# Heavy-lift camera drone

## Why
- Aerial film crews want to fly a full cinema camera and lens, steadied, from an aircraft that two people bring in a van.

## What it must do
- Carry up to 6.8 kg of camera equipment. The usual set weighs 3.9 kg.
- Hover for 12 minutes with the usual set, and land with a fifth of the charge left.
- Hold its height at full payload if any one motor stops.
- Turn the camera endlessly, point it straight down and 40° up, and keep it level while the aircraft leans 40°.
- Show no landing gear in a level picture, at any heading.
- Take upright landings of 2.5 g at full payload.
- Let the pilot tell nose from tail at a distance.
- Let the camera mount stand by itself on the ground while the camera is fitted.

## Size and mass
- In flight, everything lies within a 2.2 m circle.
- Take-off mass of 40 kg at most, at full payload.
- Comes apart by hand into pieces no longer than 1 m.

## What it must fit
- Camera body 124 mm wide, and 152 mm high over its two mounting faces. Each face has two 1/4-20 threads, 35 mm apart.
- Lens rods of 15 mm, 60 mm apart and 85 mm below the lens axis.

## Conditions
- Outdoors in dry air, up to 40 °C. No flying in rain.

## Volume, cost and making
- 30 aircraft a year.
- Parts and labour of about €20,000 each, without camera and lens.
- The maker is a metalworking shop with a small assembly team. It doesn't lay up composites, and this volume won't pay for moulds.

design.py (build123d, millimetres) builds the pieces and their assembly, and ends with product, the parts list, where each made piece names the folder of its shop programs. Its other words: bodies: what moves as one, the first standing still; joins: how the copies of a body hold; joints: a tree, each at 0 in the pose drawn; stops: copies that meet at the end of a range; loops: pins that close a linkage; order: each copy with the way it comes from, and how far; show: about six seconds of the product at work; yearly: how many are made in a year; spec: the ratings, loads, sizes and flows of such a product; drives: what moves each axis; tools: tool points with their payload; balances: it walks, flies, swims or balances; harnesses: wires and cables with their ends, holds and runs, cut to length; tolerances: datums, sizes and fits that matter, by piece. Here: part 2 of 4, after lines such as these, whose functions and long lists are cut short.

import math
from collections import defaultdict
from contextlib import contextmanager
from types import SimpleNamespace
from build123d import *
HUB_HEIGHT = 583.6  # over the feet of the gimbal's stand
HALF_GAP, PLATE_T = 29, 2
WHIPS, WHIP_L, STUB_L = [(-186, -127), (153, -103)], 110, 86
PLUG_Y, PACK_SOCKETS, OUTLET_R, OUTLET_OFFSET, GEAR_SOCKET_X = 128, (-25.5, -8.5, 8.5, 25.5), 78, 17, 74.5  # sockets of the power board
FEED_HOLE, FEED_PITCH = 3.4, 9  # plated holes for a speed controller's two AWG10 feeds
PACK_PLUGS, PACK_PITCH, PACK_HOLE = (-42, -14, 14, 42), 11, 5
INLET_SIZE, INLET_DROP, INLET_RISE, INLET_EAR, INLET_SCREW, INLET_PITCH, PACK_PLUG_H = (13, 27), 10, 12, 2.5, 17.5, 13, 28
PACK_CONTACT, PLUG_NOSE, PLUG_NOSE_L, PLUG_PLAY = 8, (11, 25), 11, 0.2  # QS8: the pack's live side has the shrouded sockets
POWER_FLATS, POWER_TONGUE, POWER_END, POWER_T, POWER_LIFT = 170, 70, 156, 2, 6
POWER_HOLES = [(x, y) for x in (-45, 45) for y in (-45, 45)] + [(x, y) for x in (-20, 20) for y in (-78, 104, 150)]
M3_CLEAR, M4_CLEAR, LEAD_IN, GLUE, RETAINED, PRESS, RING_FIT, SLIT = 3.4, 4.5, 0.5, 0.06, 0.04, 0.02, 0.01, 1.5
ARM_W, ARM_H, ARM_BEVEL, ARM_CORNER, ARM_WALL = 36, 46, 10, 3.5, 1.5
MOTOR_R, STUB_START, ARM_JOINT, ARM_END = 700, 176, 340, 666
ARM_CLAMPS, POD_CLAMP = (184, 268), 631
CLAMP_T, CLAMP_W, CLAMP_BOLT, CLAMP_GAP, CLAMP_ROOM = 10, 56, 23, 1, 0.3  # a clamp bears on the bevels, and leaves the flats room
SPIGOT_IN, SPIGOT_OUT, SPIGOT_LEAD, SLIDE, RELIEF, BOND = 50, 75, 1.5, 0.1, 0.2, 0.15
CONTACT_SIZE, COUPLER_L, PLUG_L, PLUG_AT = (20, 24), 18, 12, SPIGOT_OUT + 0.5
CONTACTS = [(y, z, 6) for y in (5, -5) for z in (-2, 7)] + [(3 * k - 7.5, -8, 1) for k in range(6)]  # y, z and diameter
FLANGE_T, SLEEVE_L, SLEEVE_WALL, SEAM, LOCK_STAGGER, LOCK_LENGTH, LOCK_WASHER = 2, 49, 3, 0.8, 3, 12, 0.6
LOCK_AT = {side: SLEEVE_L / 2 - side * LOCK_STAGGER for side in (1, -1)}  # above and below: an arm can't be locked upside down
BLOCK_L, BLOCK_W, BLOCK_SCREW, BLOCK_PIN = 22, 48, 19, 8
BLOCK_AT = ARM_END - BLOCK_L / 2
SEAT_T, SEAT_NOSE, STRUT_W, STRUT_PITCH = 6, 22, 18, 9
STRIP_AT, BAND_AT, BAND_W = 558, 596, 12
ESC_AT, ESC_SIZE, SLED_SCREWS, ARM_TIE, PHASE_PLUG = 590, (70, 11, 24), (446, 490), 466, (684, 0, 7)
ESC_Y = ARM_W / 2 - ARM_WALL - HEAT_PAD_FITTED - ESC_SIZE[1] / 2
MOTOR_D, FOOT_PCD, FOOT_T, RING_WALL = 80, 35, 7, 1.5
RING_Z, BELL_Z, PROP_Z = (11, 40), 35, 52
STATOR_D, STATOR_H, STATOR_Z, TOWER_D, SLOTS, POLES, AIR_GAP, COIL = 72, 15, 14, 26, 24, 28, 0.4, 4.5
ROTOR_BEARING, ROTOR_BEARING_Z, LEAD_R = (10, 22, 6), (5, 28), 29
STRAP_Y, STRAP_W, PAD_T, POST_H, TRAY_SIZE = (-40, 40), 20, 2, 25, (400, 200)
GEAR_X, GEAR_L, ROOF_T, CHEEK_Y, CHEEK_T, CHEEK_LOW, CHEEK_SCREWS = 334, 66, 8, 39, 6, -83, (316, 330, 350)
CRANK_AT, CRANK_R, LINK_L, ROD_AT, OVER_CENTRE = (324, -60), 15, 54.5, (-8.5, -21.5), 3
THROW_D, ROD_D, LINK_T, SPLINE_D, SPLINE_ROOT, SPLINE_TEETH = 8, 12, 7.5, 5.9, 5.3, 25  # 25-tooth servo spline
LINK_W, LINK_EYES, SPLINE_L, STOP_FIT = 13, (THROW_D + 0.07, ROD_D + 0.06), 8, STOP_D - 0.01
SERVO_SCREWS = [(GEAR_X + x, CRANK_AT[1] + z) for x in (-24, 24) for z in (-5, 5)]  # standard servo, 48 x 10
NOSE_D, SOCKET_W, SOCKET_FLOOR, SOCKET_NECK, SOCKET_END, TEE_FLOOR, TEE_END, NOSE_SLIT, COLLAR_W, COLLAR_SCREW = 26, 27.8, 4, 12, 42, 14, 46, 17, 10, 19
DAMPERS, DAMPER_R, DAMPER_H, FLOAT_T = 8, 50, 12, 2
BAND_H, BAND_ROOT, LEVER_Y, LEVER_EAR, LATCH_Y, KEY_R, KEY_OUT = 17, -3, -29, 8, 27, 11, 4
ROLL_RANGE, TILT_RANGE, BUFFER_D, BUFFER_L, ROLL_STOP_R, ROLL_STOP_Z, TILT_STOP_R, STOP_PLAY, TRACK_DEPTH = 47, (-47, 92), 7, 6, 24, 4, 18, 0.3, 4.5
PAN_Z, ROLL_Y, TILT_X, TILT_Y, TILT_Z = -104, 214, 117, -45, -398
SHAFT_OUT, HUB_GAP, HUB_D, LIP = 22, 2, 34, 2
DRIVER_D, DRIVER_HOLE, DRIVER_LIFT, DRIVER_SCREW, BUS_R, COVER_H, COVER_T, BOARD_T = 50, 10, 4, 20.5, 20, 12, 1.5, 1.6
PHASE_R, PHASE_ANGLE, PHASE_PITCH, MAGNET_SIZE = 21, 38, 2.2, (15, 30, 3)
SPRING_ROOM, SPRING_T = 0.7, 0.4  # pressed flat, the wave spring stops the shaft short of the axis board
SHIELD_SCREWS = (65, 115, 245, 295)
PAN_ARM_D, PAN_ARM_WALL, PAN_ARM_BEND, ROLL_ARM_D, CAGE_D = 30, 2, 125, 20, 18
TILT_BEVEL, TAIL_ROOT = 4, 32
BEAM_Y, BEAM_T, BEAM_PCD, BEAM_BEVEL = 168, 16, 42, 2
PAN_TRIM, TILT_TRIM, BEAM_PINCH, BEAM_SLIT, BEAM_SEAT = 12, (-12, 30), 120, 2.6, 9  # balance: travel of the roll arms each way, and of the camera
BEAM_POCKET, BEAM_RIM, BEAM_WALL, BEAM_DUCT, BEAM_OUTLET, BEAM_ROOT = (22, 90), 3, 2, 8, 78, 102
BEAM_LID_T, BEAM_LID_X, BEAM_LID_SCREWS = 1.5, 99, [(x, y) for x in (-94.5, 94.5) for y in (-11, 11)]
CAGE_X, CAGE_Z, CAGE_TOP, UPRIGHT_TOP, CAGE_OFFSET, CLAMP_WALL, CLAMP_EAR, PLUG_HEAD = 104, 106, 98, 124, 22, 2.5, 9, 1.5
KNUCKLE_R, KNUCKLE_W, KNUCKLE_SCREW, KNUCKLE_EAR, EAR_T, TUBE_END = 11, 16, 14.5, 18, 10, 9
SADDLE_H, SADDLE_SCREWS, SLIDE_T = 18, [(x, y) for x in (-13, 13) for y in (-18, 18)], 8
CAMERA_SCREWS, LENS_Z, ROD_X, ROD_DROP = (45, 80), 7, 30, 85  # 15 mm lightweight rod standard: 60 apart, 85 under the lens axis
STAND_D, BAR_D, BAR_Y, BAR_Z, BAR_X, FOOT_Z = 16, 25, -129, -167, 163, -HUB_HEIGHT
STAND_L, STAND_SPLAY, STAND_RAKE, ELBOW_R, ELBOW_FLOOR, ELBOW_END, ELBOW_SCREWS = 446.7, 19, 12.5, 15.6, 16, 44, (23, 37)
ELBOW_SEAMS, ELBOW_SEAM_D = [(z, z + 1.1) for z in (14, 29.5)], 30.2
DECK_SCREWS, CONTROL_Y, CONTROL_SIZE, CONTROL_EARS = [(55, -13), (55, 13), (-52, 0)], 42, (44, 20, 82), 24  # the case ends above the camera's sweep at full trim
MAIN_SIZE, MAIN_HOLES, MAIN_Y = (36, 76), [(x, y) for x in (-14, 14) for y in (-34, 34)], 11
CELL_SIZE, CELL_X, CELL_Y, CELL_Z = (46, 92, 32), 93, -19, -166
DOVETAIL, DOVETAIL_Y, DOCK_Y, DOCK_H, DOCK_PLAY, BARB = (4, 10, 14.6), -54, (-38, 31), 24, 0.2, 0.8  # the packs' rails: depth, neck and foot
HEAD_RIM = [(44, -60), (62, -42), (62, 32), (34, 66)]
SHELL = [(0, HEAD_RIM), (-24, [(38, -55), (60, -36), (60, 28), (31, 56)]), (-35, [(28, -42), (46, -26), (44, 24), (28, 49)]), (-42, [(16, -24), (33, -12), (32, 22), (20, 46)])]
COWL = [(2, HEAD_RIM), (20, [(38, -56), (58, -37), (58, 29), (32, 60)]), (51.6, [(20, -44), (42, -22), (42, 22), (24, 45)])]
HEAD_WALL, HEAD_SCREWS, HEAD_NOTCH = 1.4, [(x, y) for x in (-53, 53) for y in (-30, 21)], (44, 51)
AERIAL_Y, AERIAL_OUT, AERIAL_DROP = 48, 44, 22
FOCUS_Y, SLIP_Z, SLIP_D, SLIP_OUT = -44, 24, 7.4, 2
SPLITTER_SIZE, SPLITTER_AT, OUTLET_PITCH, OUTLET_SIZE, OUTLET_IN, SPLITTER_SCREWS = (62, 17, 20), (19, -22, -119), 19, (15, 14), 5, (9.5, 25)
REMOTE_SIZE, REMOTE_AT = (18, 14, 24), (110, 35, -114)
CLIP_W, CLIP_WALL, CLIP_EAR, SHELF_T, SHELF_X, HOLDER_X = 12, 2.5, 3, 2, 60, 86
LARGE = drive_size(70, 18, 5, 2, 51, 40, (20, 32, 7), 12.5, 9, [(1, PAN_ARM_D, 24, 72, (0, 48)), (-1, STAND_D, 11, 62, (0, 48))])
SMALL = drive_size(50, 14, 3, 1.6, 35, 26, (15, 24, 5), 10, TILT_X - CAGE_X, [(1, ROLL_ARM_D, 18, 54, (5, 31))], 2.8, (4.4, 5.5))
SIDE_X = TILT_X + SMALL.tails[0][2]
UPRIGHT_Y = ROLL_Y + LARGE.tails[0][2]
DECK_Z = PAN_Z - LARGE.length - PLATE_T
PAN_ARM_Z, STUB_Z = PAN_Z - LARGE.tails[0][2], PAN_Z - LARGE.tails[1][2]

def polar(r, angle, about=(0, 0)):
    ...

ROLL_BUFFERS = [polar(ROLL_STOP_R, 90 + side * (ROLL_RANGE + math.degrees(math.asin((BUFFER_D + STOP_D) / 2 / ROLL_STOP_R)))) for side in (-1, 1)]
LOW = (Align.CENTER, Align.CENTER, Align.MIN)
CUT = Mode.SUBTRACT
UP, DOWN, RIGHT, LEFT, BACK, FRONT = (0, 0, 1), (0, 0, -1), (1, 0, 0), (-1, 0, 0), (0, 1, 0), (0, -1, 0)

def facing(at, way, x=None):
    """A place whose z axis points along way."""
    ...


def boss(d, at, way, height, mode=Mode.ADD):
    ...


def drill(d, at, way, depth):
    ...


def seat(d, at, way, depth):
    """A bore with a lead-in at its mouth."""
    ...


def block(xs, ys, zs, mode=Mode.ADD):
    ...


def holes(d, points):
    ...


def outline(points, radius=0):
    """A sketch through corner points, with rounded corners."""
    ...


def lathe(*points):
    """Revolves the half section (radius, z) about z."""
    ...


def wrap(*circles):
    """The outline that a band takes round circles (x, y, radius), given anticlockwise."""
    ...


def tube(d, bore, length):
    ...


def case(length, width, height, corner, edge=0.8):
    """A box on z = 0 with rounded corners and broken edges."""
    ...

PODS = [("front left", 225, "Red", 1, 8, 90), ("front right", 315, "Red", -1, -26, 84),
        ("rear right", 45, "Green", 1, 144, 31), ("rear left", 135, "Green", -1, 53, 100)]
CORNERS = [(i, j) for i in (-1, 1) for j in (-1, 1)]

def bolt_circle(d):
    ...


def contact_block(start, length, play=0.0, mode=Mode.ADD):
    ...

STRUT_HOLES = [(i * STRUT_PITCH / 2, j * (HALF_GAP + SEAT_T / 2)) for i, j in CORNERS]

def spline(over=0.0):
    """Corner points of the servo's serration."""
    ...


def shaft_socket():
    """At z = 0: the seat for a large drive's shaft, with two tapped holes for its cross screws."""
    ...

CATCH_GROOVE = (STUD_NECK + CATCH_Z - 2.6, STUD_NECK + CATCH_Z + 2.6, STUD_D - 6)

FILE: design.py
# ======== Gimbal drives
def drive_housing(size):
    _, bearing_d, bearing_w = size.bearing
    with BuildPart() as part:
        Cylinder(size.d / 2, size.length, align=LOW)
        for side, d, _, reach, (low, high) in size.tails:
            with BuildSketch(Plane.XY.offset(low)) as tail:
                Circle(size.d / 2)
                with Locations((side * reach / 2, 0)):
                    Rectangle(reach, d + 6)
                fillet([v for v in tail.vertices() if abs(abs(v.Y) - d / 2 - 3) < 0.01 and abs(v.X) < size.d / 2], 9)
            extrude(amount=high - low)
        if size is SMALL:
            _, d, z, reach, span = size.tails[0]
            block((TAIL_ROOT, reach), (-d, d), span, CUT)
            boss(d + 2 * size.tail_wall, (TAIL_ROOT, 0, z), RIGHT, reach - TAIL_ROOT)
            chamfer(part.edges().group_by(Axis.Z)[0], TILT_BEVEL)
        drill(bearing_d - 2.5, (0, 0, 0), UP, LIP)
        seat(bearing_d - RING_FIT, (0, 0, LIP + bearing_w), DOWN, bearing_w)
        drill(size.stator - size.rim * 1.25, (0, 0, LIP + bearing_w), UP, size.length)
        drill(size.stator + GLUE, (0, 0, size.stack_z), UP, size.length)
        seat(size.stator + 1.5, (0, 0, size.length), DOWN, size.length - size.shield_z)
        for side, d, z, reach, _ in size.tails:
            seat(d + GLUE, (side * reach, 0, z), (-side, 0, 0), reach - size.floor)
        drill(3, (size.peg, 0, size.tails[0][2]), BACK, size.d)
        for angle in SHIELD_SCREWS:
            drill(M3_CLEAR, (0, 0, (size.shield_z + size.length) / 2), (*polar(1, angle), 0), size.d)
        if size is LARGE:
            for x, y in DECK_SCREWS:
                drill(3, (x, y, size.length), DOWN, 8)
            for x, y in ROLL_BUFFERS:
                drill(STOP_FIT, (x, y, 0), UP, LIP + bearing_w)
        else:
            first, last = (angle - side * math.degrees(STOP_PLAY / TILT_STOP_R) for angle, side in zip(TILT_RANGE, (-1, 1)))
            with BuildSketch():  # track of the tilt stop
                SlotArc(Edge.make_circle(TILT_STOP_R, end_angle=last - first, start_angle=0), BUFFER_D + 2 * STOP_PLAY, rotation=first)
            extrude(amount=TRACK_DEPTH, mode=CUT)
    return part.part


def drive_shaft(size):
    d, _, w = size.bearing
    r, front, rotor, nose, end = (d + RING_FIT) / 2, LIP + w, size.bore / 2 - GLUE / 2, MAGNET_SIZE[0] / 2 - GLUE / 2, size.length + 0.5 + MAGNET_SIZE[2]
    low, high = size.stack_z - 2, size.stack_z + size.stack + 2
    with BuildPart() as part:
        lathe((size.way / 2, -SHAFT_OUT), (r - LEAD_IN, -SHAFT_OUT), (r, LEAD_IN - SHAFT_OUT), (r, front), (r + 1.3, front), (r + 1.3, low - 1.5), (rotor + 1.5, low - 1.5),
              (rotor + 1.5, low), (rotor, low), (rotor, high - LEAD_IN), (rotor - LEAD_IN, high), (r + 1.3, high), (r + 1.3, size.shield_z), (r, size.shield_z),
              (r, size.length - 1), (nose, size.length + 0.4), (nose, end - 0.3), (nose - 0.3, end), (size.way / 2, end))
        drill(4.1, (-d, 0, -size.pin), RIGHT, 2 * d)
    return part.part


def drive_shield(size):
    d, w = size.bearing[1] + RING_FIT, size.bearing[2] + SPRING_ROOM  # the outer ring slides, and a wave spring preloads both bearings
    r, thick = (size.stator + 1.5) / 2 - 0.06, size.bearing[2] + LIP
    with BuildPart() as part:
        lathe((d / 2 + LEAD_IN, 0), (r - 0.3, 0), (r, 0.3), (r, thick), (d / 2 - 2.25, thick), (d / 2 - 2.25, w), (d / 2, w), (d / 2, LEAD_IN))
        with BuildSketch():
            with Locations(polar((PHASE_R + size.lead_r) / 2 - 0.3, PHASE_ANGLE)):
                RectangleRounded(size.lead_r - PHASE_R + 5.5, 9, 2.6, rotation=PHASE_ANGLE)
        extrude(amount=thick, mode=CUT)
        for side in (-1, 1):
            drill(2.5, (side * DRIVER_SCREW, 0, 0), UP, thick)
        for angle in SHIELD_SCREWS:
            drill(3, (*polar(r - 8, angle), thick / 2), (*polar(1, angle), 0), 9)
    return part.part


def drive_cover(size):
    r, low, (inward, down) = size.d / 2, DRIVER_LIFT + BOARD_T, size.taper
    with BuildPart() as part:
        lathe((r - 1.8, 0), (r, 0), (r, COVER_H - down), (r - inward, COVER_H), (5, COVER_H), (5, COVER_H - COVER_T), (r - inward - 0.7, COVER_H - COVER_T), (r - 1.8, COVER_H - down - 0.5))
        for side in (-1, 1):
            boss(6, (side * DRIVER_SCREW, 0, low), UP, COVER_H - low)
            drill(2.9, (side * DRIVER_SCREW, 0, 0), UP, COVER_H)
            block((-6.5, 6.5), (side * (BUS_R - 7), side * (BUS_R + 3)), (low, COVER_H), CUT)
    return part.part


def make_large_housing():
    return drive_housing(LARGE)


def make_small_housing():
    return drive_housing(SMALL)


def make_large_shaft():
    return drive_shaft(LARGE)


def make_small_shaft():
    return drive_shaft(SMALL)


def make_large_shield():
    return drive_shield(LARGE)


def make_small_shield():
    return drive_shield(SMALL)


def make_large_cover():
    return drive_cover(LARGE)


def make_small_cover():
    return drive_cover(SMALL)


def make_axis_board():
    with BuildPart() as part:
        with BuildSketch():
            Circle(DRIVER_D / 2)
            Circle(DRIVER_HOLE / 2, mode=CUT)
            holes(2.7, [(-DRIVER_SCREW, 0), (DRIVER_SCREW, 0)])
        extrude(amount=BOARD_T)
    return part.part


def torque_stator(size):
    outer, inner = size.stator / 2 - size.rim, size.gap_d / 2 + 1.3
    with BuildPart() as part:
        add(tube(size.stator, size.gap_d, size.stack))
        for z, way in ((0, -1), (size.stack, 1)):
            tip = z + way * size.coil
            lathe((inner, z), (outer, z), (outer, tip - way), (outer - 1, tip), (inner + 1, tip), (inner, tip - way))
        with PolarLocations(size.gap_d / 2, 18):
            Box(2.4, 1.2, size.stack, align=LOW, mode=CUT)
    return part.part


def torque_rotor(size):
    with BuildPart() as part:
        add(tube(size.gap_d - 1.2, size.bore, size.stack + 4))
        with PolarLocations(size.gap_d / 2, 20):
            Box(4, 0.5, size.stack + 4, align=LOW, mode=CUT)
    return part.part


# ======== Gimbal links
PAN_ARM_DROP = PAN_ARM_Z - TILT_Z - LARGE.floor


def make_pan_arm():
    with BuildPart() as part:
        with BuildLine(Plane.YZ):
            FilletPolyline((LARGE.floor, 0), (UPRIGHT_Y, 0), (UPRIGHT_Y, -PAN_ARM_DROP), radius=PAN_ARM_BEND)
        with BuildSketch(Plane.XZ.offset(-LARGE.floor)):
            Circle(PAN_ARM_D / 2)
            Circle(PAN_ARM_D / 2 - PAN_ARM_WALL, mode=CUT)
        sweep()
        for y, z in ((LARGE.peg, 0), (UPRIGHT_Y, TILT_Z + LARGE.peg - PAN_ARM_Z)):
            drill(3.2, (0, y, z), RIGHT, PAN_ARM_D)
    return part.part


ROLL_HUB_L = ROLL_Y - HUB_GAP - BEAM_Y


def make_roll_hub():
    with BuildPart() as part:
        lathe((8, 0), (HUB_D / 2 - LEAD_IN, 0), (HUB_D / 2, LEAD_IN), (HUB_D / 2, ROLL_HUB_L - 8), (25.5, ROLL_HUB_L - 8), (26, ROLL_HUB_L - 7.5), (26, ROLL_HUB_L),
              (9.98, ROLL_HUB_L), (9.98, ROLL_HUB_L + 3.5), (9.5, ROLL_HUB_L + 4), (8, ROLL_HUB_L + 4))
        shaft_socket()
        for x, y in bolt_circle(BEAM_PCD):
            drill(4, (x, y, ROLL_HUB_L), DOWN, 8)
        drill(STOP_FIT, (0, 0, ROLL_STOP_Z), FRONT, HUB_D)
    return part.part


def beam_outline(inset=0.0):
    return wrap((SIDE_X, 0, 14 - inset), (0, 2, 26 - inset), (-SIDE_X, 0, 14 - inset), (0, -2, 26 - inset))


def make_roll_beam():
    """A box beam that its lid closes, with the tilt bus inside. Drawn flat, with its rear face on top."""
    depth, (start, end) = BEAM_T - BEAM_LID_T, BEAM_POCKET
    with BuildPart() as part:
        extrude(beam_outline(), depth, dir=UP)
        chamfer(part.edges().group_by(Axis.Z)[0], BEAM_BEVEL)
        with BuildSketch(Plane.XY.offset(BEAM_WALL)) as pockets:
            with GridLocations(start + end, 0, 2, 1):
                Rectangle(end - start, SIDE_X)
            add(beam_outline(BEAM_RIM), mode=Mode.INTERSECT)
            fillet(pockets.vertices(), 5.5)
            Rectangle(2 * end, BEAM_DUCT)
        extrude(amount=depth, mode=CUT)
        seat(20, (0, 0, depth), DOWN, depth - BEAM_WALL)
        drill(10, (-BEAM_OUTLET, 0, 0), UP, depth)
        for x, y in bolt_circle(BEAM_PCD):
            drill(M4_CLEAR, (x, y, 0), UP, depth)
        for x, y in BEAM_LID_SCREWS:
            drill(3, (x, y, depth), DOWN, 8)
        for side in (-1, 1):
            seat(ROLL_ARM_D, (side * SIDE_X, 0, depth), DOWN, depth)
            with BuildSketch():
                with Locations((side * (BEAM_ROOT + SIDE_X) / 2, 0)):
                    SlotCenterToCenter(SIDE_X - BEAM_ROOT, BEAM_SLIT)
            extrude(amount=depth, mode=CUT)
            drill(4, (side * BEAM_PINCH, 0, BEAM_T / 2), FRONT, 20)
            drill(M4_CLEAR, (side * BEAM_PINCH, 0, BEAM_T / 2), BACK, 20)
            drill(8, (side * BEAM_PINCH, BEAM_SEAT, BEAM_T / 2), BACK, 20)
            drill(3, (side * SIDE_X, 0, BEAM_T / 2), BACK, 16)
    return part.part


def make_beam_lid():
    with BuildPart() as part:
        with BuildSketch():
            add(beam_outline())
            Rectangle(2 * BEAM_LID_X, SIDE_X, mode=Mode.INTERSECT)
            Circle(10.2, mode=CUT)
            holes(M4_CLEAR, bolt_circle(BEAM_PCD))
            holes(M3_CLEAR, BEAM_LID_SCREWS)
        extrude(amount=BEAM_LID_T)
    return part.part


ROLL_ARM_END = BEAM_Y + PAN_TRIM + 4
TRIM_SLOT = (ROLL_ARM_END - BEAM_Y + BEAM_T / 2, 3.2)


def make_roll_arm():
    """Slides in the beam's clamp to balance pan; a set screw in its slot keys it and ends the travel."""
    blank = tube(ROLL_ARM_D, ROLL_ARM_D - 3, ROLL_ARM_END - TILT_Y - SMALL.floor)
    with BuildPart() as part:
        add(blank)
        drill(3.2, (-ROLL_ARM_D, 0, ROLL_ARM_END - TILT_Y - SMALL.peg), RIGHT, 2 * ROLL_ARM_D)
        with BuildSketch(Plane.YZ):
            with Locations((0, TRIM_SLOT[0])):
                SlotCenterToCenter(2 * PAN_TRIM, TRIM_SLOT[1], rotation=90)
        extrude(amount=ROLL_ARM_D, mode=CUT)
    return part.part


def make_cage_upright():
    return tube(CAGE_D, CAGE_D - 2, CAGE_Z + TUBE_END + UPRIGHT_TOP)


def make_cage_bar():
    return tube(CAGE_D, CAGE_D - 2, 2 * (CAGE_X + TUBE_END))


def pinch_hole(at, way, half):
    """A counterbored M3 across a slit at the point at; the head lies toward way, 5 from the slit."""
    drill(M3_CLEAR, at, way, half)
    drill(3, at, -Vector(way), half)
    if half > 5:
        drill(6.2, Vector(at) + Vector(way) * 5, way, half)


def knuckle_outline(width, reach):
    """A ring with its ear toward -x, and a shank of this width that reaches along +x."""
    with BuildSketch() as sketch:
        Circle(KNUCKLE_R)
        RectangleRounded(2 * KNUCKLE_EAR, EAR_T, 0.5)
        Rectangle(reach, width, align=(Align.MIN, Align.CENTER))
        fillet([v for v in sketch.vertices() if abs(math.hypot(v.X, v.Y) - KNUCKLE_R) < 0.01 and abs(v.X) > 1], 3.1)
    return sketch.sketch


def knuckle(side_view, width):
    """A slit ring for the upright along z; behind it, the side view about the axis of a bar or shaft along x."""
    with BuildPart() as part:
        extrude(Rot(0, 0, 90) * knuckle_outline(width, 3 * CAGE_OFFSET), KNUCKLE_EAR, both=True)
        extrude(facing((0, CAGE_OFFSET, 0), LEFT, FRONT) * side_view, KNUCKLE_EAR, both=True, mode=Mode.INTERSECT)
        seat(CAGE_D, (0, 0, KNUCKLE_W / 2), DOWN, KNUCKLE_W)
        block((-SLIT / 2, SLIT / 2), (-KNUCKLE_EAR, 0), (-KNUCKLE_R, KNUCKLE_R), CUT)
        pinch_hole((0, -KNUCKLE_SCREW, 0), RIGHT, EAR_T / 2)
    return part.part


def make_cage_corner():
    blank = knuckle(knuckle_outline(KNUCKLE_W, 3 * CAGE_OFFSET), KNUCKLE_W)
    with BuildPart() as part:
        add(blank)
        seat(CAGE_D, (KNUCKLE_W / 2, CAGE_OFFSET, 0), LEFT, KNUCKLE_W)
        block((-KNUCKLE_R, KNUCKLE_R), (CAGE_OFFSET, CAGE_OFFSET + KNUCKLE_EAR), (-SLIT / 2, SLIT / 2), CUT)
        pinch_hole((0, CAGE_OFFSET + KNUCKLE_SCREW, 0), UP, EAR_T / 2)
    return part.part


def make_tilt_clamp():
    with BuildSketch() as side_view:
        add(knuckle_outline(KNUCKLE_W, 3 * CAGE_OFFSET))
        RectangleRounded(2 * TILT_STOP_R + EAR_T, EAR_T, 2)
    blank = knuckle(side_view.sketch, 2 * KNUCKLE_R)
    with BuildPart() as part:
        add(blank)
        seat(SMALL.bearing[0] + RETAINED, (KNUCKLE_R, CAGE_OFFSET, 0), LEFT, 2 * KNUCKLE_R)
        drill(4, (0, CAGE_OFFSET, 0), BACK, TILT_STOP_R + EAR_T)
        drill(STOP_FIT, (KNUCKLE_R, CAGE_OFFSET + TILT_STOP_R, 0), LEFT, 7)
    return part.part


def make_stand_clamp():
    """Joins the stub along z to the crossbar along x."""
    x, z, drop = STAND_D / 2 + CLAMP_WALL, BAR_D / 2 + CLAMP_WALL, STUB_Z - BAR_Z
    front, rear = -STAND_D / 2 - CLAMP_EAR, drop + BAR_D / 2 + CLAMP_EAR
    with BuildPart() as part:
        block((-x, x), (front, rear), (-z, z))
        fillet(part.edges().filter_by(Axis.Z).group_by(Axis.Y)[-1], 6)
        seat(STAND_D, (0, 0, z), DOWN, 2 * z)
        seat(BAR_D, (x, drop, 0), LEFT, 2 * x)
        block((-SLIT / 2, SLIT / 2), (front, 0), (-z, z), CUT)
        pinch_hole((0, front + CLAMP_EAR / 2, 0), RIGHT, x)
        block((-x, x), (drop, rear), (-SLIT / 2, SLIT / 2), CUT)
        pinch_hole((0, rear - CLAMP_EAR / 2, 0), UP, z)
    return part.part


def make_camera_saddle():
    r, low = CAGE_D / 2 + 3, -CAGE_D / 2 - CLAMP_EAR - 2
    half = [(23, SADDLE_H), (23, SADDLE_H - 5), (r, SADDLE_H - 5), (r, -6), (5, -r), (5, low)]
    with BuildPart() as part:
        with BuildSketch(Plane.YZ) as sketch:
            add(outline(half + [(-y, z) for y, z in reversed(half)]))
            fillet([v for v in sketch.vertices() if abs(v.Y + 6) < 0.01 or abs(v.Y + r) < 0.01], 5.5)
        extrude(amount=18, both=True)
        seat(CAGE_D, (18, 0, 0), LEFT, 36)
        block((-18, 18), (-SLIT / 2, SLIT / 2), (low, 0), CUT)
        for x in (-10, 10):
            pinch_hole((x, 0, low + 3.2), FRONT, 5)
        for x, y in SADDLE_SCREWS:
            drill(M4_CLEAR, (x, y, SADDLE_H), DOWN, 5)
    return part.part


def make_camera_plate():
    front, rear = (y + trim for y, trim in zip(CAMERA_SCREWS, TILT_TRIM))
    with BuildPart() as part:
        with BuildSketch():
            with Locations((0, -23)):
                RectangleRounded(38, 284, 6)
            with Locations((0, (front + rear) / 2)):
                SlotCenterToCenter(rear - front, 6.6, rotation=90, mode=CUT)  # for 1/4-20 camera screws
            holes(4, SADDLE_SCREWS)
        extrude(amount=SLIDE_T)
        with BuildSketch(Plane.XY.offset(2)):
            with Locations((0, -94)):
                RectangleRounded(30, 132, 6)
        extrude(amount=SLIDE_T, mode=CUT)
    return part.part


def make_lens_rod():
    return tube(15, 12, 170)


def make_stand_stub():
    return tube(STAND_D, STAND_D - 4, -BAR_Y + BAR_D / 2 + CLAMP_WALL - LARGE.floor)


def make_stand_bar():
    with BuildPart() as part:
        Cylinder(BAR_D / 2, 2 * (BAR_X - ELBOW_FLOOR))
        Hole(BAR_D / 2 - 1)
        for side in (-1, 1):
            for z in ELBOW_SCREWS:
                drill(3.1, (0, 0, side * (BAR_X - z)), RIGHT, BAR_D)
    return part.part


def make_front_stand_leg():
    return tube(STAND_D, STAND_D - 2, STAND_L + 6)


def make_rear_stand_leg():
    return tube(STAND_D, STAND_D - 2, TILT_Z - LARGE.floor - FOOT_Z - PLUG_HEAD)


STAND_WAY = (math.cos(math.radians(STAND_SPLAY)), 0, -math.sin(math.radians(STAND_SPLAY)))


def make_stand_elbow():
    """The crossbar comes in from +z; the leg leaves along STAND_WAY."""
    with BuildPart() as part:
        lathe((0, -17), (ELBOW_R - 3, -17), (ELBOW_R, -14), (ELBOW_R, ELBOW_END - LEAD_IN), (ELBOW_R - LEAD_IN, ELBOW_END), (0, ELBOW_END))
        seat(BAR_D + GLUE, (0, 0, ELBOW_END), DOWN, ELBOW_END - ELBOW_FLOOR)
        drill(STAND_D + GLUE, Vector(STAND_WAY) * -6, STAND_WAY, 30)
        for z in ELBOW_SCREWS:
            drill(3, (0, 0, z), RIGHT, ELBOW_R + 1)
        for low, high in ELBOW_SEAMS:
            with Locations((0, 0, low)):
                add(tube(3 * ELBOW_R, ELBOW_SEAM_D, high - low), mode=CUT)
    return part.part


def head_outline(half, inset=0.0):
    with BuildSketch() as sketch:
        add(outline(half + [(-x, y) for x, y in reversed(half)], 8))
        if inset:
            offset(amount=-inset)
    return sketch.sketch


def head_skin(sections, post_r, post_h):
    """A lofted skin that is open at its first section, with a post for each screw."""
    (last, end), way = sections[-1], math.copysign(1, sections[-1][0])
    inner = [sections[0], *[(z - way * HEAD_WALL * 0.6, half) for z, half in sections[1:-1]], (last - way * HEAD_WALL, end)]
    with BuildPart() as hollow:
        loft([Plane.XY.offset(z) * head_outline(half, HEAD_WALL) for z, half in inner], ruled=True)
        with BuildSketch():
            for x, y in HEAD_SCREWS:
                SlotCenterPoint((math.copysign(CELL_X, x), y), (x, y), 2 * post_r)
        extrude(amount=way * post_h, mode=CUT)
    with BuildPart() as part:
        loft([Plane.XY.offset(z) * head_outline(half) for z, half in sections], ruled=True)
        add(hollow.part, mode=CUT)
    return part.part


def make_pan_deck():
    with BuildPart() as part:
        with BuildSketch():
            add(head_outline(HEAD_RIM))
            Circle(LARGE.d / 2 + 0.5, mode=CUT)
            holes(M3_CLEAR, HEAD_SCREWS + [(b, a) for a, b in DECK_SCREWS] + [(side * CONTROL_EARS, CONTROL_Y + CONTROL_SIZE[1] / 2) for side in (-1, 1)])
        extrude(amount=PLATE_T)
    return part.part


def make_head_cowl():
    with BuildPart() as part:
        add(head_skin(COWL, 3.5 + HEAD_WALL, COWL[-1][0]))
        for side, d, _, reach, _ in LARGE.tails:
            block((-d / 2 - 3.4, d / 2 + 3.4), (0, side * reach), (0, COWL[-1][0] - HEAD_WALL), CUT)
        drill(HUB_D + 3, (0, 0, 0), UP, COWL[-1][0])
        for x, y in HEAD_SCREWS:
            drill(7, (x, y, PLATE_T + HEAD_WALL), UP, LARGE.length)
            drill(M3_CLEAR, (x, y, 0), UP, LARGE.length)
        with BuildSketch(Plane.YZ):
            with Locations((-4, 35)), GridLocations(7, 0, 5, 1):
                SlotOverall(18, 3, rotation=90)
        extrude(amount=CELL_X, both=True, mode=CUT)
    return part.part


def dovetail(play=0.0):
    """The section of a pack's rail, which stands on x = 0 and points to -x."""
    depth, neck, foot = DOVETAIL
    return outline([(0, neck / 2 + play), (-depth - play, foot / 2 + 1.6 * play), (-depth - play, -foot / 2 - 1.6 * play), (0, -neck / 2 - play)])


def make_head_shell():
    """Closes the head under the deck. A pack slides into each flank from the front, and a sprung tongue catches its rail."""
    face, level_z, (front, rear) = CELL_X - CELL_SIZE[0] / 2, CELL_Z - DECK_Z, DOCK_Y
    floor, catch = face - DOVETAIL[0] - DOCK_PLAY, DOVETAIL_Y - 0.1
    with BuildPart() as dock:
        extrude(Plane.XZ.offset(-front) * outline([(61, 0), (face, 0), (face, -DOCK_H + 2), (face - 2, -DOCK_H), (59.4, -DOCK_H)]), rear - front, dir=BACK)
        extrude(Pos(face, front, level_z) * (Plane.XZ * dovetail(DOCK_PLAY)), CELL_Y + CELL_SIZE[1] / 2 - front, dir=BACK, mode=CUT)
        tip = floor + DOCK_PLAY + BARB
        tongue = [(floor, front), (floor, catch), (tip, catch), (tip, catch - 1), (floor, catch - 5), (floor, catch - 18), (floor - 2, catch - 18), (floor - 2, front)]
        extrude(Plane.XY.offset(level_z) * outline(tongue), DOVETAIL[1] / 2, both=True)
    with BuildPart() as part:
        add(head_skin(SHELL, 3.5, 11))
        add([dock.part, dock.part.mirror(Plane.YZ)])
        with Locations(facing((0, HEAD_RIM[0][1] - 2, level_z), BACK)):
            Cone(9, 10, 6, align=LOW)
        for x, y in HEAD_SCREWS:
            drill(2.3, (x, y, 0), DOWN, 11)
        with BuildSketch(Plane.XZ.offset(0.3 - CONTROL_Y)):
            with Locations((0, -CONTROL_SIZE[2] / 2)):
                add(control_outline(-0.3))
            Rectangle(2 * CONTROL_EARS + 8.6, 23)
        extrude(amount=-2 * CONTROL_SIZE[1], mode=CUT)
        for side in (-1, 1):  # ways for the leads
            block((side * (HEAD_NOTCH[0] - 8), side * (HEAD_NOTCH[0] + 8)), (HEAD_NOTCH[1] - 12, HEAD_NOTCH[1] + 12), (-14, 0), CUT)
    return part.part

def bar_clip(x, ear):
    """A slit ring on the cage's lower bar, which lies along x; ear is 1 where its screw is behind the bar, and -1 in front."""
    span, screw = (x - CLIP_W / 2, x + CLIP_W / 2), (x, ear * KNUCKLE_SCREW, 0)
    boss(CAGE_D + 2 * CLIP_WALL, (span[0], 0, 0), RIGHT, CLIP_W)
    block(span, (0, ear * KNUCKLE_EAR), (-CLIP_EAR, EAR_T - CLIP_EAR))
    for end, way in zip(span, (RIGHT, LEFT)):
        seat(CAGE_D, (end, 0, 0), way, CLIP_W)
    block(span, (0, ear * KNUCKLE_EAR), (-SLIT / 2, SLIT / 2), CUT)
    drill(3.2, screw, DOWN, CLIP_EAR)
    drill(2.3, screw, UP, EAR_T)


def make_splitter_shelf():
    """About the lower bar's axis."""
    (x, y, z), (length, depth, height) = SPLITTER_AT, SPLITTER_SIZE
    top, front, end = z + CAGE_Z - height / 2, y - depth / 2, SHELF_X + CLIP_W / 2
    with BuildPart() as part:
        extrude(Plane.XY.offset(top) * outline([(x + 2, front), (end - 10, front), (end, front + 10), (end, 7), (x + 2, 7)], 2), SHELF_T, dir=DOWN)
        extrude(Plane.YZ.offset(end) * outline([(front + 14, top), (5, top), (5, -8), (-10, -2)]), CLIP_W, dir=LEFT)
        bar_clip(SHELF_X, 1)
        for at in SPLITTER_SCREWS:
            drill(M3_CLEAR, (x + at, y, top), DOWN, SHELF_T)
    return part.part


def make_remote_holder():
    """About the lower bar's axis: an arm that passes behind the corner, and a tray that is open to the front and outboard."""
    (x, y, z), (length, depth, height) = REMOTE_AT, REMOTE_SIZE
    low, inboard, rear = z + CAGE_Z - height / 2, x - length / 2, y + depth / 2
    with BuildPart() as part:
        block((inboard - SHELF_T, x + length / 2 + 1), (y - depth / 2 - 1, rear + SHELF_T), (low - SHELF_T, low + height))
        fillet(part.edges().filter_by(Axis.Z), 0.8)
        start = HOLDER_X - CLIP_W / 2
        extrude(outline([(start, 0), (start + CLIP_W, 0), (start + CLIP_W, y - 14), (inboard, y - 5), (inboard, rear), (start, y - 12)]), 7, dir=DOWN)
        block((inboard, x + length), (y - depth, rear), (low, low + height), CUT)
        bar_clip(HOLDER_X, -1)
        drill(M3_CLEAR, (x, y, low), DOWN, SHELF_T)
    return part.part


def control_outline(inset=0.0):
    w, h = CONTROL_SIZE[0] / 2 - inset, CONTROL_SIZE[2] / 2 - inset
    return outline([(-w, -h), (w, -h), (w + 3, h), (-w - 3, h)], 4 - inset)


def make_control_case():
    """Lies on its front; its y is the aircraft's z."""
    _, depth, height = CONTROL_SIZE
    with BuildPart() as part:
        extrude(control_outline(), depth, dir=UP)
        extrude(Plane.XY.offset(1.8) * control_outline(1.8), depth, dir=UP, mode=CUT)
        block((-16, 16), (5, 29), (0, 2), CUT)  # plug bay
        for x, y in MAIN_HOLES:
            boss(5.5, (x, y, 1), UP, MAIN_Y - 1)
            drill(1.7, (x, y, 2), UP, MAIN_Y)
        for y, x in DECK_SCREWS[:2]:
            drill(6.6, (x, height / 2, y - CONTROL_Y), FRONT, 2)
        for side in (-1, 1):
            boss(8, (side * CONTROL_EARS, height / 2, depth / 2), FRONT, 11)
            drill(2.3, (side * CONTROL_EARS, height / 2, depth / 2), FRONT, 9)
    return part.part


def make_control_lid():
    with BuildPart() as part:
        extrude(control_outline(), 2, dir=UP)
        for x, y in MAIN_HOLES:
            boss(5.5, (x, y, 0), DOWN, CONTROL_SIZE[1] - MAIN_Y - BOARD_T)
            drill(2.6, (x, y, 2), DOWN, 20)
    return part.part


def make_gimbal_board():
    with BuildPart() as part:
        with BuildSketch():
            Rectangle(*MAIN_SIZE)
            holes(2.4, MAIN_HOLES)
        extrude(amount=BOARD_T)
    return part.part


POWER_HALF = [(POWER_TONGUE / 2, -POWER_FLATS / 2), (POWER_FLATS / 2, -POWER_TONGUE / 2), (POWER_FLATS / 2, POWER_TONGUE / 2), (POWER_TONGUE / 2, POWER_FLATS / 2), (POWER_TONGUE / 2, POWER_END)]
POWER_OUTLINE = POWER_HALF + [(-x, y) for x, y in reversed(POWER_HALF)]
FEEDS_AT = [polar(i * OUTLET_OFFSET + j * FEED_PITCH / 2, pod[1] + 90, polar(OUTLET_R, pod[1])) for pod in PODS for i, j in CORNERS]


def make_power_board():
    with BuildPart() as part:
        with BuildSketch():
            Polygon(*POWER_OUTLINE, align=None)
            holes(3.2, POWER_HOLES)
            holes(1.7, [(i * (GEAR_SOCKET_X + 7.2), j * 2.5) for i, j in CORNERS])  # pegs of the Nano-Fit sockets
            holes(PACK_HOLE, [(x, PLUG_Y + side * PACK_PITCH / 2) for x in PACK_SOCKETS for side in (-1, 1)])
            holes(FEED_HOLE, FEEDS_AT)
        extrude(amount=POWER_T)
    return part.part


def make_aerial_bracket():
    with BuildPart() as part:
        with BuildSketch(Plane.XZ):
            Circle(ROLL_ARM_D / 2 + 3)
            add(outline([(6, -11), (20, -AERIAL_DROP), (AERIAL_OUT + 8, -AERIAL_DROP), (AERIAL_OUT + 8, PLATE_T - AERIAL_DROP), (26, PLATE_T - AERIAL_DROP), (11, -5)]))
            Circle(ROLL_ARM_D / 2 + 0.1, mode=CUT)
        extrude(amount=7, both=True)
        drill(6.6, (AERIAL_OUT, 0, 0), DOWN, AERIAL_DROP)  # SMA bulkhead, 1/4-36
    return part.part


# ======== Bought units
def screw_shape(kind, d, length):
    with BuildPart() as part:
        lathe((0, -length), (0.38 * d, -length), (d / 2, 0.12 * d - length), (d / 2, 0), (0, 0))
        if kind == "ISO4762":
            r, top, key = {2.5: 2.25, 3: 2.75, 4: 3.5}[d], d, {2.5: 2, 3: 2.5, 4: 3}[d]
            lathe((0, 0), (r, 0), (r, 0.9 * d), (0.9 * r, d), (0, d))
        elif kind == "ISO4026":
            top, key = 0, d / 2
        else:
            r, top, key = 0.95 * d, (0.55 if kind == "ISO7380" else 0.8) * d, {3: 2, 4: 2.5}.get(d, 0.6 * d)
            lathe((0, 0), (r, 0), (r, 0.2 * top), (0.8 * r, 0.65 * top), (0.5 * r, top), (0, top))
        with BuildSketch(Plane.XY.offset(top)):
            RegularPolygon(key / 2, 6, major_radius=False)
        extrude(amount=-0.45 * d, mode=CUT)
    return part.part


def nut_shape(d, flats, height, collar=0.0):
    with BuildPart() as part:
        with BuildSketch():
            RegularPolygon(flats / 2, 6, major_radius=False)
        extrude(amount=height)
        if collar:
            Cylinder(flats / 2 - 0.3, height + collar, align=LOW)
        drill(d, (0, 0, 0), UP, height + collar)
    return part.part


def bearing_ring(size, outer):
    bore, d, width = size
    split = bore + 0.32 * (d - bore)
    with BuildPart() as part:
        add(tube(d, split + 0.2, width) if outer else tube(split, bore, width))
        play = 0.1 if outer else 0
        row = width / 5 + 2 * play
        with Locations((0, 0, (width - row) / 2)):
            add(tube(split + 2 + 2 * play, split - 0.2, row), mode=CUT if outer else Mode.ADD)
        chamfer([e for e in part.edges().filter_by(GeomType.CIRCLE) if abs(2 * e.radius - (d if outer else bore)) < 0.01], 0.3)
    return part.part


def flanged_bush(bore, length, flange):
    outer = bore / 2 + 1 + PRESS
    with BuildPart() as part:
        lathe((bore / 2 + 0.03, 1 - length), (bore / 2 + 0.7, 1 - length), (outer, 1.5 - length), (outer, 0), (flange / 2, 0), (flange / 2, 1), (bore / 2 + 0.03, 1))
    return part.part


def tube_plug(d, bore):
    r = bore / 2 + PRESS
    with BuildPart() as part:
        lathe((0, 0), (r - 1.5, 0), (r - 1.5, -6), (r - 0.6, -6), (r, -5), (r, 0), (d / 2 - 0.2, 0), (d / 2 - 0.8, PLUG_HEAD), (0, PLUG_HEAD))
    return part.part


def grommet(sheet, d=10):
    r, lip = d / 2, 1.5
    with BuildPart() as part:
        lathe((r - lip, -lip), (r + lip, -lip), (r + lip, 0), (r, 0), (r, sheet), (r + lip, sheet), (r + lip, sheet + lip), (r - lip, sheet + lip))
    return part.part


def make_servo_output():
    with BuildPart() as part:
        extrude(outline(spline(PRESS)), 13, dir=UP)
    return part.part


def make_crank_pin():
    with BuildPart() as part:
        Cylinder(THROW_D / 2 + 0.005, 22)
        chamfer(part.edges().filter_by(GeomType.CIRCLE), LEAD_IN)
    return part.part


def make_camera_screw():
    with BuildPart() as part:
        lathe((0, -14), (2.6, -14), (3.175, -13.4), (3.175, 0), (6, 0), (6, 2.5), (5, 3.5), (0, 3.5))
        with BuildSketch(Plane.XY.offset(3.5)):
            RegularPolygon(2, 6, major_radius=False)
        extrude(amount=-2.5, mode=CUT)
    return part.part


def make_cam_lever():
    """Shut. Its thrust washer lies on z = 0, and the handle swings about y."""
    with BuildPart() as part:
        lathe((0, -16), (2, -16), (2.5, -15.5), (2.5, 0), (6, 0), (6, 3), (0, 3))
        extrude(Plane.XZ * wrap((0, 8.5, 6), (10, 10.5, 3)), 6, both=True)
        extrude(Plane.XZ * wrap((8, 10.5, 2.5), (42, 8, 2)), 5, both=True)
    return part.part


def make_latch_body():
    with BuildPart() as part:
        add(nut_shape(5.1, 12, 5))
        boss(10, (0, 0, 0), DOWN, 11)
        drill(5.1, (0, 0, 0), DOWN, 11)
    return part.part


def make_latch_bolt():
    """Sprung toward -z. The stud comes from -x, and pushes it back by its ramp."""
    tip = CATCH_GROOVE[2] / 2 + 0.2 - LATCH_Y
    with BuildPart() as part:
        lathe((0, tip), (2.5, tip), (2.5, 5), (5, 5), (5, 14), (9, 17), (9, 21), (7, 23), (0, 23))
        extrude(Plane.XZ * outline([(1.5, tip), (-3, tip), (-3, tip + 3.5)]), 3, both=True, mode=CUT)
    return part.part


def make_coupling_socket():
    with BuildPart() as part:
        contact_block(-COUPLER_L, COUPLER_L)
        for y, z, d in CONTACTS:
            drill(d, (0, y, z), LEFT, 7 + d)
    return part.part


def make_coupling_plug():
    with BuildPart() as part:
        contact_block(0, PLUG_L)
        for y, z, d in CONTACTS:
            boss(d, (0, y, z), LEFT, 6 + d)
        chamfer(part.edges().group_by(Axis.X)[0], 1)
    return part.part


def make_pack_inlet():
    with BuildPart() as part:
        with BuildSketch(Plane.XY.offset(-INLET_DROP)):
            RectangleRounded(*INLET_SIZE, 3)
        extrude(amount=INLET_DROP + INLET_RISE)
        with BuildSketch():
            RectangleRounded(INLET_SIZE[0], 2 * INLET_SCREW + 8, 3)
            holes(3.2, [(0, -INLET_SCREW), (0, INLET_SCREW)])
        extrude(amount=INLET_EAR)
        with BuildSketch(Plane.XY.offset(INLET_RISE)):
            RectangleRounded(PLUG_NOSE[0] + PLUG_PLAY, PLUG_NOSE[1] + PLUG_PLAY, 2)
        extrude(amount=-PLUG_NOSE_L, mode=CUT)
        for side in (-1, 1):
            boss(PACK_CONTACT + PRESS, (0, side * INLET_PITCH / 2, INLET_RISE - PLUG_NOSE_L), UP, PLUG_NOSE_L - 1)
    return part.part


def make_pack_plug():
    shell = case(*INLET_SIZE, PACK_PLUG_H, 3)
    with BuildPart() as part:
        add(shell)
        with BuildSketch():
            RectangleRounded(*PLUG_NOSE, 2)
        extrude(amount=-PLUG_NOSE_L)
        for side in (-1, 1):
            drill(PACK_CONTACT, (0, side * INLET_PITCH / 2, 0), DOWN, PLUG_NOSE_L)
    return part.part


def wave_spring(bearing_d, squeeze=0.1):
    rise = (SPRING_ROOM - SPRING_T) / 2 + squeeze
    section = [(bearing_d / 2 - inset, (SPRING_ROOM + side * SPRING_T) / 2) for inset, side in ((2.2, -1), (0.2, -1), (0.2, 1), (2.2, 1))]
    rims = [Edge.make_spline([Vector(*polar(r, angle), z + polar(rise, 3 * angle)[0]) for angle in range(0, 360, 15)], periodic=True, parameters=list(range(25))) for r, z in section]
    return Solid(Shell([Face.make_surface_from_curves(a, b) for a, b in zip(rims, rims[1:] + rims[:1])]))


def make_damper():
    with BuildPart() as part:
        lathe((0, 0), (7.5, 0), (7.5, 2), (6.5, DAMPER_H / 2), (7.5, DAMPER_H - 2), (7.5, DAMPER_H), (0, DAMPER_H))
        drill(4, (0, 0, 0), UP, 4.6)
        drill(4, (0, 0, DAMPER_H), DOWN, 4.6)
    return part.part


def make_servo_case():
    """Its ears lie on z = 0; the output is at the origin and points to +z."""
    middle = GEAR_X - CRANK_AT[0]
    shell = case(40, 20, 38, 2)
    with BuildPart() as part:
        with Locations((middle, 0, -30)):
            add(shell)
        block((middle - 27.5, middle + 27.5), (-9, 9), (-2.5, 0))
        for x, z in SERVO_SCREWS:
            drill(M3_CLEAR, (x - CRANK_AT[0], z - CRANK_AT[1], 0), DOWN, 3)
        drill(6.1, (0, 0, 8), DOWN, 6)
    return part.part


def end_cap(tube_d, d, grip, crown):
    with BuildPart() as part:
        lathe((0, 0), (tube_d / 2 - 0.3, 0), (tube_d / 2 - 0.3, -grip), (tube_d / 2 + 1.2, -grip), (d / 2, -grip / 2), (d / 2, crown), (0, crown))
        fillet(part.edges().group_by(Axis.Z)[-1], crown)
    return part.part


def make_slip_ring_body():
    with BuildPart() as part:
        Cylinder(6.2, 26, align=LOW)
        drill(SLIP_D + 0.1, (0, 0, 9.9), UP, 20)
    return part.part


def make_speed_controller():
    length, thick, height = ESC_SIZE
    with BuildPart() as part:
        Box(length, thick, height)
        with Locations(*[(0, -thick / 2, z) for z in (-8, -4, 0, 4, 8)]):
            Box(length, 4, 2, mode=CUT)
    return part.part


def strap(width, height):
    with BuildPart() as part:
        with BuildSketch(Plane.XZ):
            RectangleRounded(width + 2, height + 2, 1.5)
            Rectangle(width, height, mode=CUT)
        extrude(amount=STRAP_W / 2, both=True)
    return part.part


def make_gnss_puck():
    with BuildPart() as part:
        Cylinder(30, 14, align=LOW)
        fillet(part.edges().group_by(Axis.Z)[-1], 7)
        fillet(part.edges().group_by(Axis.Z)[0], 3)
        with Locations((0, 0, 5)):
            add(tube(62, 59, 0.8), mode=CUT)  # seam of its two shells
    return part.part


def make_arming_switch():
    with BuildPart() as part:
        block((-6.5, 6.5), (-4, 4), (-10 - PLATE_T, -PLATE_T))
        boss(6, (0, 0, -PLATE_T), UP, 7)
        boss(3, (0, 0, 5), UP, 10)
    return part.part


def make_whip_aerial():
    with BuildPart() as part:
        lathe((0, -WHIP_L), (3.8, -WHIP_L), (4.5, -26), (4, -25), (4, -22), (4.8, -21), (4.8, 0), (3.175, 0), (3.175, 9), (0, 9))
        fillet(part.edges().group_by(Axis.Z)[0], 3)
    return part.part


def make_stub_aerial():
    with BuildPart() as part:
        lathe((0, -STUB_L), (9, -STUB_L), (9, 24 - STUB_L), (5, -28), (4.5, 0), (3.175, 0), (3.175, 9), (0, 9))
        fillet(part.edges().group_by(Axis.Z)[0], 4)
    return part.part


def make_aerial_stem():
    with BuildPart() as part:
        lathe((0, -100), (2, -100), (2, -20), (4, -18), (4, 0), (3.175, 0), (3.175, 9), (0, 9))
    return part.part


def make_aerial_head():
    with BuildPart() as part:
        lathe((0, -118), (11, -118), (15, -115), (16, -109), (15, -105), (5, -103), (3, -100), (0, -100))
    return part.part


def make_gimbal_pack():
    """About its middle, with its rail toward -x; turned over, it serves the other side."""
    w, length, h = (size / 2 for size in CELL_SIZE)
    half = [(-w, h - 2), (2 - w, h), (w - 6, h), (w, h - 6)]
    section = outline(half + [(x, -z) for x, z in reversed(half)], 2.5)
    with BuildPart() as part:
        extrude(Plane.XZ * section, length, both=True)
        chamfer(part.edges().filter_by(Plane.XZ), 2)
        extrude(Pos(-w, length, 0) * (Plane.XZ * dovetail()), CELL_Y + length - DOVETAIL_Y, dir=FRONT)
        with BuildSketch(Plane.XZ.offset(length - 14)):  # seam of its end cap
            Rectangle(3 * w, 3 * h)
            add(section, mode=Mode.INTERSECT)
            add(offset(section, -0.6, mode=Mode.PRIVATE), mode=CUT)
            with Locations((-w, 0)):
                Rectangle(2, DOVETAIL[1], mode=CUT)
        extrude(amount=1, mode=CUT)
        with BuildSketch(Plane.YZ.offset(w)):
            with Locations((6, 0)):
                RectangleRounded(60, 13, 3)
        extrude(amount=-0.8, mode=CUT)
    return part.part


def make_splitter_case():
    """Lies on its back; its y is the aircraft's z."""
    length, depth, height = SPLITTER_SIZE
    with BuildPart() as part:
        add(case(length, height, depth, 2.5))
        with BuildSketch(Plane.XY.offset(depth)):
            with GridLocations(OUTLET_PITCH, 0, 3, 1):
                RectangleRounded(*OUTLET_SIZE, 3)
        extrude(amount=-OUTLET_IN, mode=CUT)
        for x in SPLITTER_SCREWS:
            drill(3, (x, -height / 2, depth / 2), BACK, 5)
    return part.part


def make_splitter_outlet():
    with BuildPart() as part:
        add(case(*OUTLET_SIZE, OUTLET_IN + 1.5, 3, 0.5))
        seat(9, (0, 0, OUTLET_IN + 1.5), DOWN, OUTLET_IN + 1.5)
    return part.part


def make_remote_receiver():
    with BuildPart() as part:
        add(case(*REMOTE_SIZE, 1.5))
        drill(3, (0, 0, 0), UP, 5)
    return part.part


CAMERA_FACES = {-1: CAGE_Z - SADDLE_H - SLIDE_T, 1: CAGE_TOP - SADDLE_H - SLIDE_T}  # below and above the tilt axis
CAMERA_X, CAMERA_Y, MOUNT_D, LENS_END, SHADE_END, SHADE_WINDOW = 62, (-32, 108), 54, -142, -168, (142, 104)


def make_camera():
    """About the tilt axis, with its rod base and top plate."""
    front, rear = CAMERA_Y
    with BuildPart() as part:
        block((-CAMERA_X, CAMERA_X), CAMERA_Y, (LENS_Z - 62, LENS_Z + 62))
        chamfer(part.edges(), 6)
        block((-19, 19), (front + 8, rear - 10), (-CAMERA_FACES[-1], CAMERA_FACES[1]))
        for side in (-1, 1):
            block((side * 20, side * 42), (-24, 6), (LENS_Z - ROD_DROP - 11, -50))
            drill(15, (side * ROD_X, -24, LENS_Z - ROD_DROP), BACK, 30)
            for y in CAMERA_SCREWS:
                drill(6.35, (0, y, side * CAMERA_FACES[side]), (0, 0, -side), 9)  # 1/4-20
        with Locations(*[(-CAMERA_X, y, LENS_Z) for y in range(40, 96, 8)]):
            Box(4, 4, 70, mode=CUT)  # cooling slots
        drill(MOUNT_D, (0, front, LENS_Z), BACK, 10)
        block((-44, 44), (rear, rear + 24), (-38, 52))  # its own battery
    return part.part


def make_lens():
    """Along z, from the camera's flange."""
    end = CAMERA_Y[0] - LENS_END
    with BuildPart() as part:
        lathe((0, -8), (MOUNT_D / 2, -8), (MOUNT_D / 2, 0), (42, 0), (42, 10), (37, 12), (37, 24), (44, 26), (44, 34), (41, 35), (41, 52), (45, 53), (45, 63), (42, 64), (42, 88), (47.5, 94), (47.5, end),
              (43, end), (36, end - 7), (24, end - 3.5), (12, end - 1.6), (0, end - 1))
    return part.part


def make_lens_shade():
    depth = LENS_END - SHADE_END
    with BuildPart() as part:
        add(case(148, 112, depth, 4, 1.5))
        boss(106, (0, 0, 0), DOWN, 12)
        drill(95, (0, 0, 0), DOWN, 12)
        drill(90, (0, 0, 0), UP, depth)
        with Locations((0, 0, 3)):
            Box(*SHADE_WINDOW, depth, align=LOW, mode=CUT)
        block((-8, 8), (55, 64), (depth - 18, depth))
    return part.part


def make_lens_filter():
    with BuildPart() as part:
        Box(*SHADE_WINDOW, 2, align=LOW)
    return part.part


def make_focus_motor():
    """About its rod; z runs forward and the gear meets the lens toward +y."""
    with BuildPart() as part:
        extrude(wrap((0, 0, 10), (0, 30, 13)), 16, dir=UP)
        boss(26, (0, 30, 0), UP, 42)
        boss(30, (0, 30, 42), UP, 8)
        drill(15, (0, 0, 0), UP, 16)
    return part.part


# ======== Assembly: each copy is entered once, with its place, body, join and step of the order
# Machine screws that have no lock nut or safety washer are fitted with medium thread locker.
PLACES, BODIES = defaultdict(list), defaultdict(list, frame=[])
JOINS, JOINTS, DRIVES, LOOPS, STOPS, HARNESSES, ORDER = [], [], [], [], [], [], []
FRAMES, STEPS = [(Location((0, 0, HUB_HEIGHT)), "frame")], [ORDER]


@contextmanager
def within(place=Location(), body=None):
    """What follows is given in this place's coordinates, and belongs to this body."""
    FRAMES.append((FRAMES[-1][0] * place, body or FRAMES[-1][1]))
    yield
    FRAMES.pop()


def exactly(place):
    """Like within, for a place that was noted earlier."""
    return within(FRAMES[-1][0].inverse() * place)


def point(*at):
    return [round(v, 3) for v in (FRAMES[-1][0] * Location(at)).position]


def direction(way):
    return [round(v, 6) for v in (FRAMES[-1][0] * Location(Vector(way).normalized())).position - FRAMES[-1][0].position]


def step(names, way, travel):
    STEPS[-1].append({"put": names, "from": direction(way), "travel": travel} if STEPS[-1] else {"put": names})


@contextmanager
def group(name, way, travel):
    """Built aside, then brought in from way."""
    STEPS.append([])
    yield
    steps = STEPS.pop()
    STEPS[-1].append({"group": name, "steps": steps})
    step(["@" + name], way, travel)


def enter(piece, place=Location(), body=None, **joins):
    PLACES[piece].append(FRAMES[-1][0] * place)
    name = f"{piece}-{len(PLACES[piece])}"
    BODIES[body or FRAMES[-1][1]].append(name)
    JOINS.extend([name, other, kind] for kind, other in joins.items())
    return name


def put(piece, place=Location(), way=UP, travel=40, body=None, **joins):
    name = enter(piece, place, body, **joins)
    step([name], way, travel)
    return name


def fasten(piece, points, way, travel=20):
    """Screws, nuts or spacers that bear at the points and come from way."""
    names = [enter(piece, facing(at, way)) for at in points]
    step(names, way, travel)
    return names


def wind(piece, place):
    STEPS[-1].append({"put": [name := enter(piece, place)], "in_place": "threaded"})
    return name


def level(points, z):
    return [(x, y, z) for x, y in points]


def hinge(name, on, at, axis, span=None, **more):
    JOINTS.append({"name": name, "type": "hinge", "on": on, "moves": name, "at": point(*at), "axis": direction(axis), **({"range": span} if span else {}), **more})


def bearing(number, z, way, shaft_body, **seated):
    rings = [enter(f"Bearing {number} outer ring", Pos(0, 0, z), **seated), enter(f"Bearing {number} inner ring", Pos(0, 0, z), shaft_body)]
    step(rings, way, 50)
    return rings[1]


FLIP = Rot(180, 0, 0)
CODING = {1: Rot(), -1: FLIP}  # the contacts are turned over for the other hand, so an arm or boom won't seat on a wrong stub


def build_rotor_motor(name, hand):
    """On its plate, whose outer face is z = 0."""
    with group(name + " drive", UP, 30):
        base = put("Motor base")
        bearing(6900, ROTOR_BEARING_Z[0], DOWN, name, press=base)
        put("Bearing sleeve", Pos(0, 0, ROTOR_BEARING_Z[0] + ROTOR_BEARING[2]), body=name)
        bearing(6900, ROTOR_BEARING_Z[1], UP, name, press=base)
        stator, winding = enter("Rotor stator", Pos(0, 0, STATOR_Z), glue=base), enter("Rotor winding", Pos(0, 0, STATOR_Z))
        step([stator, winding], UP, 30)
        with within(Rot(0, 0, SPIN[name]), name):
            with group(name + " bell", UP, 40):  # balanced as one to G2.5
                bell = put("Motor bell")
                shaft = put("Motor shaft", travel=55, press=bell)
                ring = put("Flux ring", Pos(0, 0, RING_Z[0]), DOWN, press=bell)
                magnets = put("Rotor magnets", Pos(0, 0, STATOR_Z), DOWN, glue=ring)
            put("Shaft washer", Pos(0, 0, ROTOR_BEARING_Z[0] - 1.5), DOWN)
            fasten("Button screw M4x8", [(0, 0, ROTOR_BEARING_Z[0] - 1.5)], DOWN)
        plate = put("Motor plate", Pos(0, 0, -SEAT_T), DOWN)
        fasten("Cap screw M4x12", level(bolt_circle(FOOT_PCD), -SEAT_T), DOWN)
    hinge(name, "frame", (0, 0, STATOR_Z), (0, 0, hand))
    DRIVES.append({"joint": name, "by": [stator, magnets], "rated": 2.5, "peak": 4.5, "speed": 37000})
    return SimpleNamespace(winding=winding, plate=plate)


def build_coupling(piece, joint, hand):
    """A stub with its bonded spigot, and the socket in the spigot's nose."""
    name = f"{piece.lower()} {len(PLACES[piece]) + 1}"
    with group(name, UP, 60):
        stub = put(piece)
        spigot = put("Spigot", Pos(joint, 0, 0), RIGHT, 60, glue=stub)
        holder = put("Socket holder", Pos(joint, 0, 0), RIGHT, 50, glue=spigot)
        socket = put("Coupling socket", Pos(joint + SPIGOT_OUT, 0, 0) * CODING[hand], RIGHT, glue=holder)
    return SimpleNamespace(name=name, stub=stub, spigot=spigot, socket=socket)


def bond_sleeve(root, joint):
    for turn, way in ((Rot(), UP), (Rot(0, 180, 0), DOWN)):
        put("Sleeve half", Pos(joint + SLEEVE_L / 2, 0, 0) * turn, way, glue=root)


def lock_coupling(joint):
    for side, x in LOCK_AT.items():
        for piece, lift in (("Safety washer", 0), ("Lock screw", LOCK_WASHER)):
            fasten(piece, [(joint + x, 0, side * (ARM_H / 2 + SLEEVE_WALL + lift))], (0, 0, side))


def build_arm(name, colour, hand):
    arm = SimpleNamespace(name=name, hand=hand, motors=[], controllers=[])
    with group(name + " arm", RIGHT, 100):
        arm.tube = put("Arm tube")
        bond_sleeve(arm.tube, ARM_JOINT)
        with group(name + " controllers", RIGHT, 265):
            arm.sled = put("Controller sled")
            arm.plug = put("Coupling plug", Pos(ARM_JOINT + PLUG_AT, 0, 0) * CODING[hand], LEFT, glue=arm.sled)
            for turn in (Rot(), FLIP):  # the tube, in the downwash, is their heat sink
                with within(turn * Pos(ESC_AT, ESC_Y, 0)):
                    arm.controllers.append(put("Speed controller", way=BACK, glue=arm.sled))
                    put("Heat pad", facing((0, ESC_SIZE[1] / 2, 0), BACK, RIGHT), BACK, glue=arm.controllers[-1])
        fasten("Tapping screw 2.9x9.5", [(x, 0, ARM_H / 2) for x in SLED_SCREWS], UP)
        arm.lamp = put(colour + " lamp strip", Pos(STRIP_AT, 0, -ARM_H / 2) * FLIP, DOWN, glue=arm.tube)
        put(colour + " band", Pos(BAND_AT, 0, 0), RIGHT, 80, glue=arm.tube)
        put("Pod block", Pos(BLOCK_AT, 0, 0), RIGHT, glue=arm.tube)
        for side in (-1, 1):
            fasten("Button screw M3x8", [(BLOCK_AT, side * BLOCK_W / 2, z) for z in (-BLOCK_PIN, BLOCK_PIN)], (0, side, 0))
        for tier, turn in (("upper", Rot()), ("lower", FLIP)):
            with within(turn):
                put("Clamp half", Pos(POD_CLAMP, 0, 0))
                with within(Pos(MOTOR_R, 0, HALF_GAP + SEAT_T)):
                    arm.motors.append(build_rotor_motor(f"{name} {tier} rotor", hand))
                fasten("Cap screw M4x12", [(BLOCK_AT, side * BLOCK_SCREW, HALF_GAP + SEAT_T) for side in (-1, 1)], UP)
        bolts = [(POD_CLAMP, side * CLAMP_BOLT) for side in (-1, 1)]
        fasten("Cap screw M4x80", level(bolts, HALF_GAP + SEAT_T), UP, 85)
        fasten("Lock nut M4", level(bolts, -HALF_GAP - SEAT_T), DOWN)
        for side in (-1, 1):
            with within(facing((MOTOR_R, side * CLAMP_W / 2, 0), (0, side, 0), RIGHT)):
                put("Pod strut")
                fasten("Button screw M3x8", level(STRUT_HOLES, PLATE_T), UP)
    lock_coupling(ARM_JOINT)
    return arm


def pinch(place, way, nose):
    """A collar on the slit nose of a socket."""
    with within(place):
        put("Pinch collar", way=way, clamp=nose)
        fasten("Cap screw M3x14", [(COLLAR_SCREW, 7, 0)], BACK)
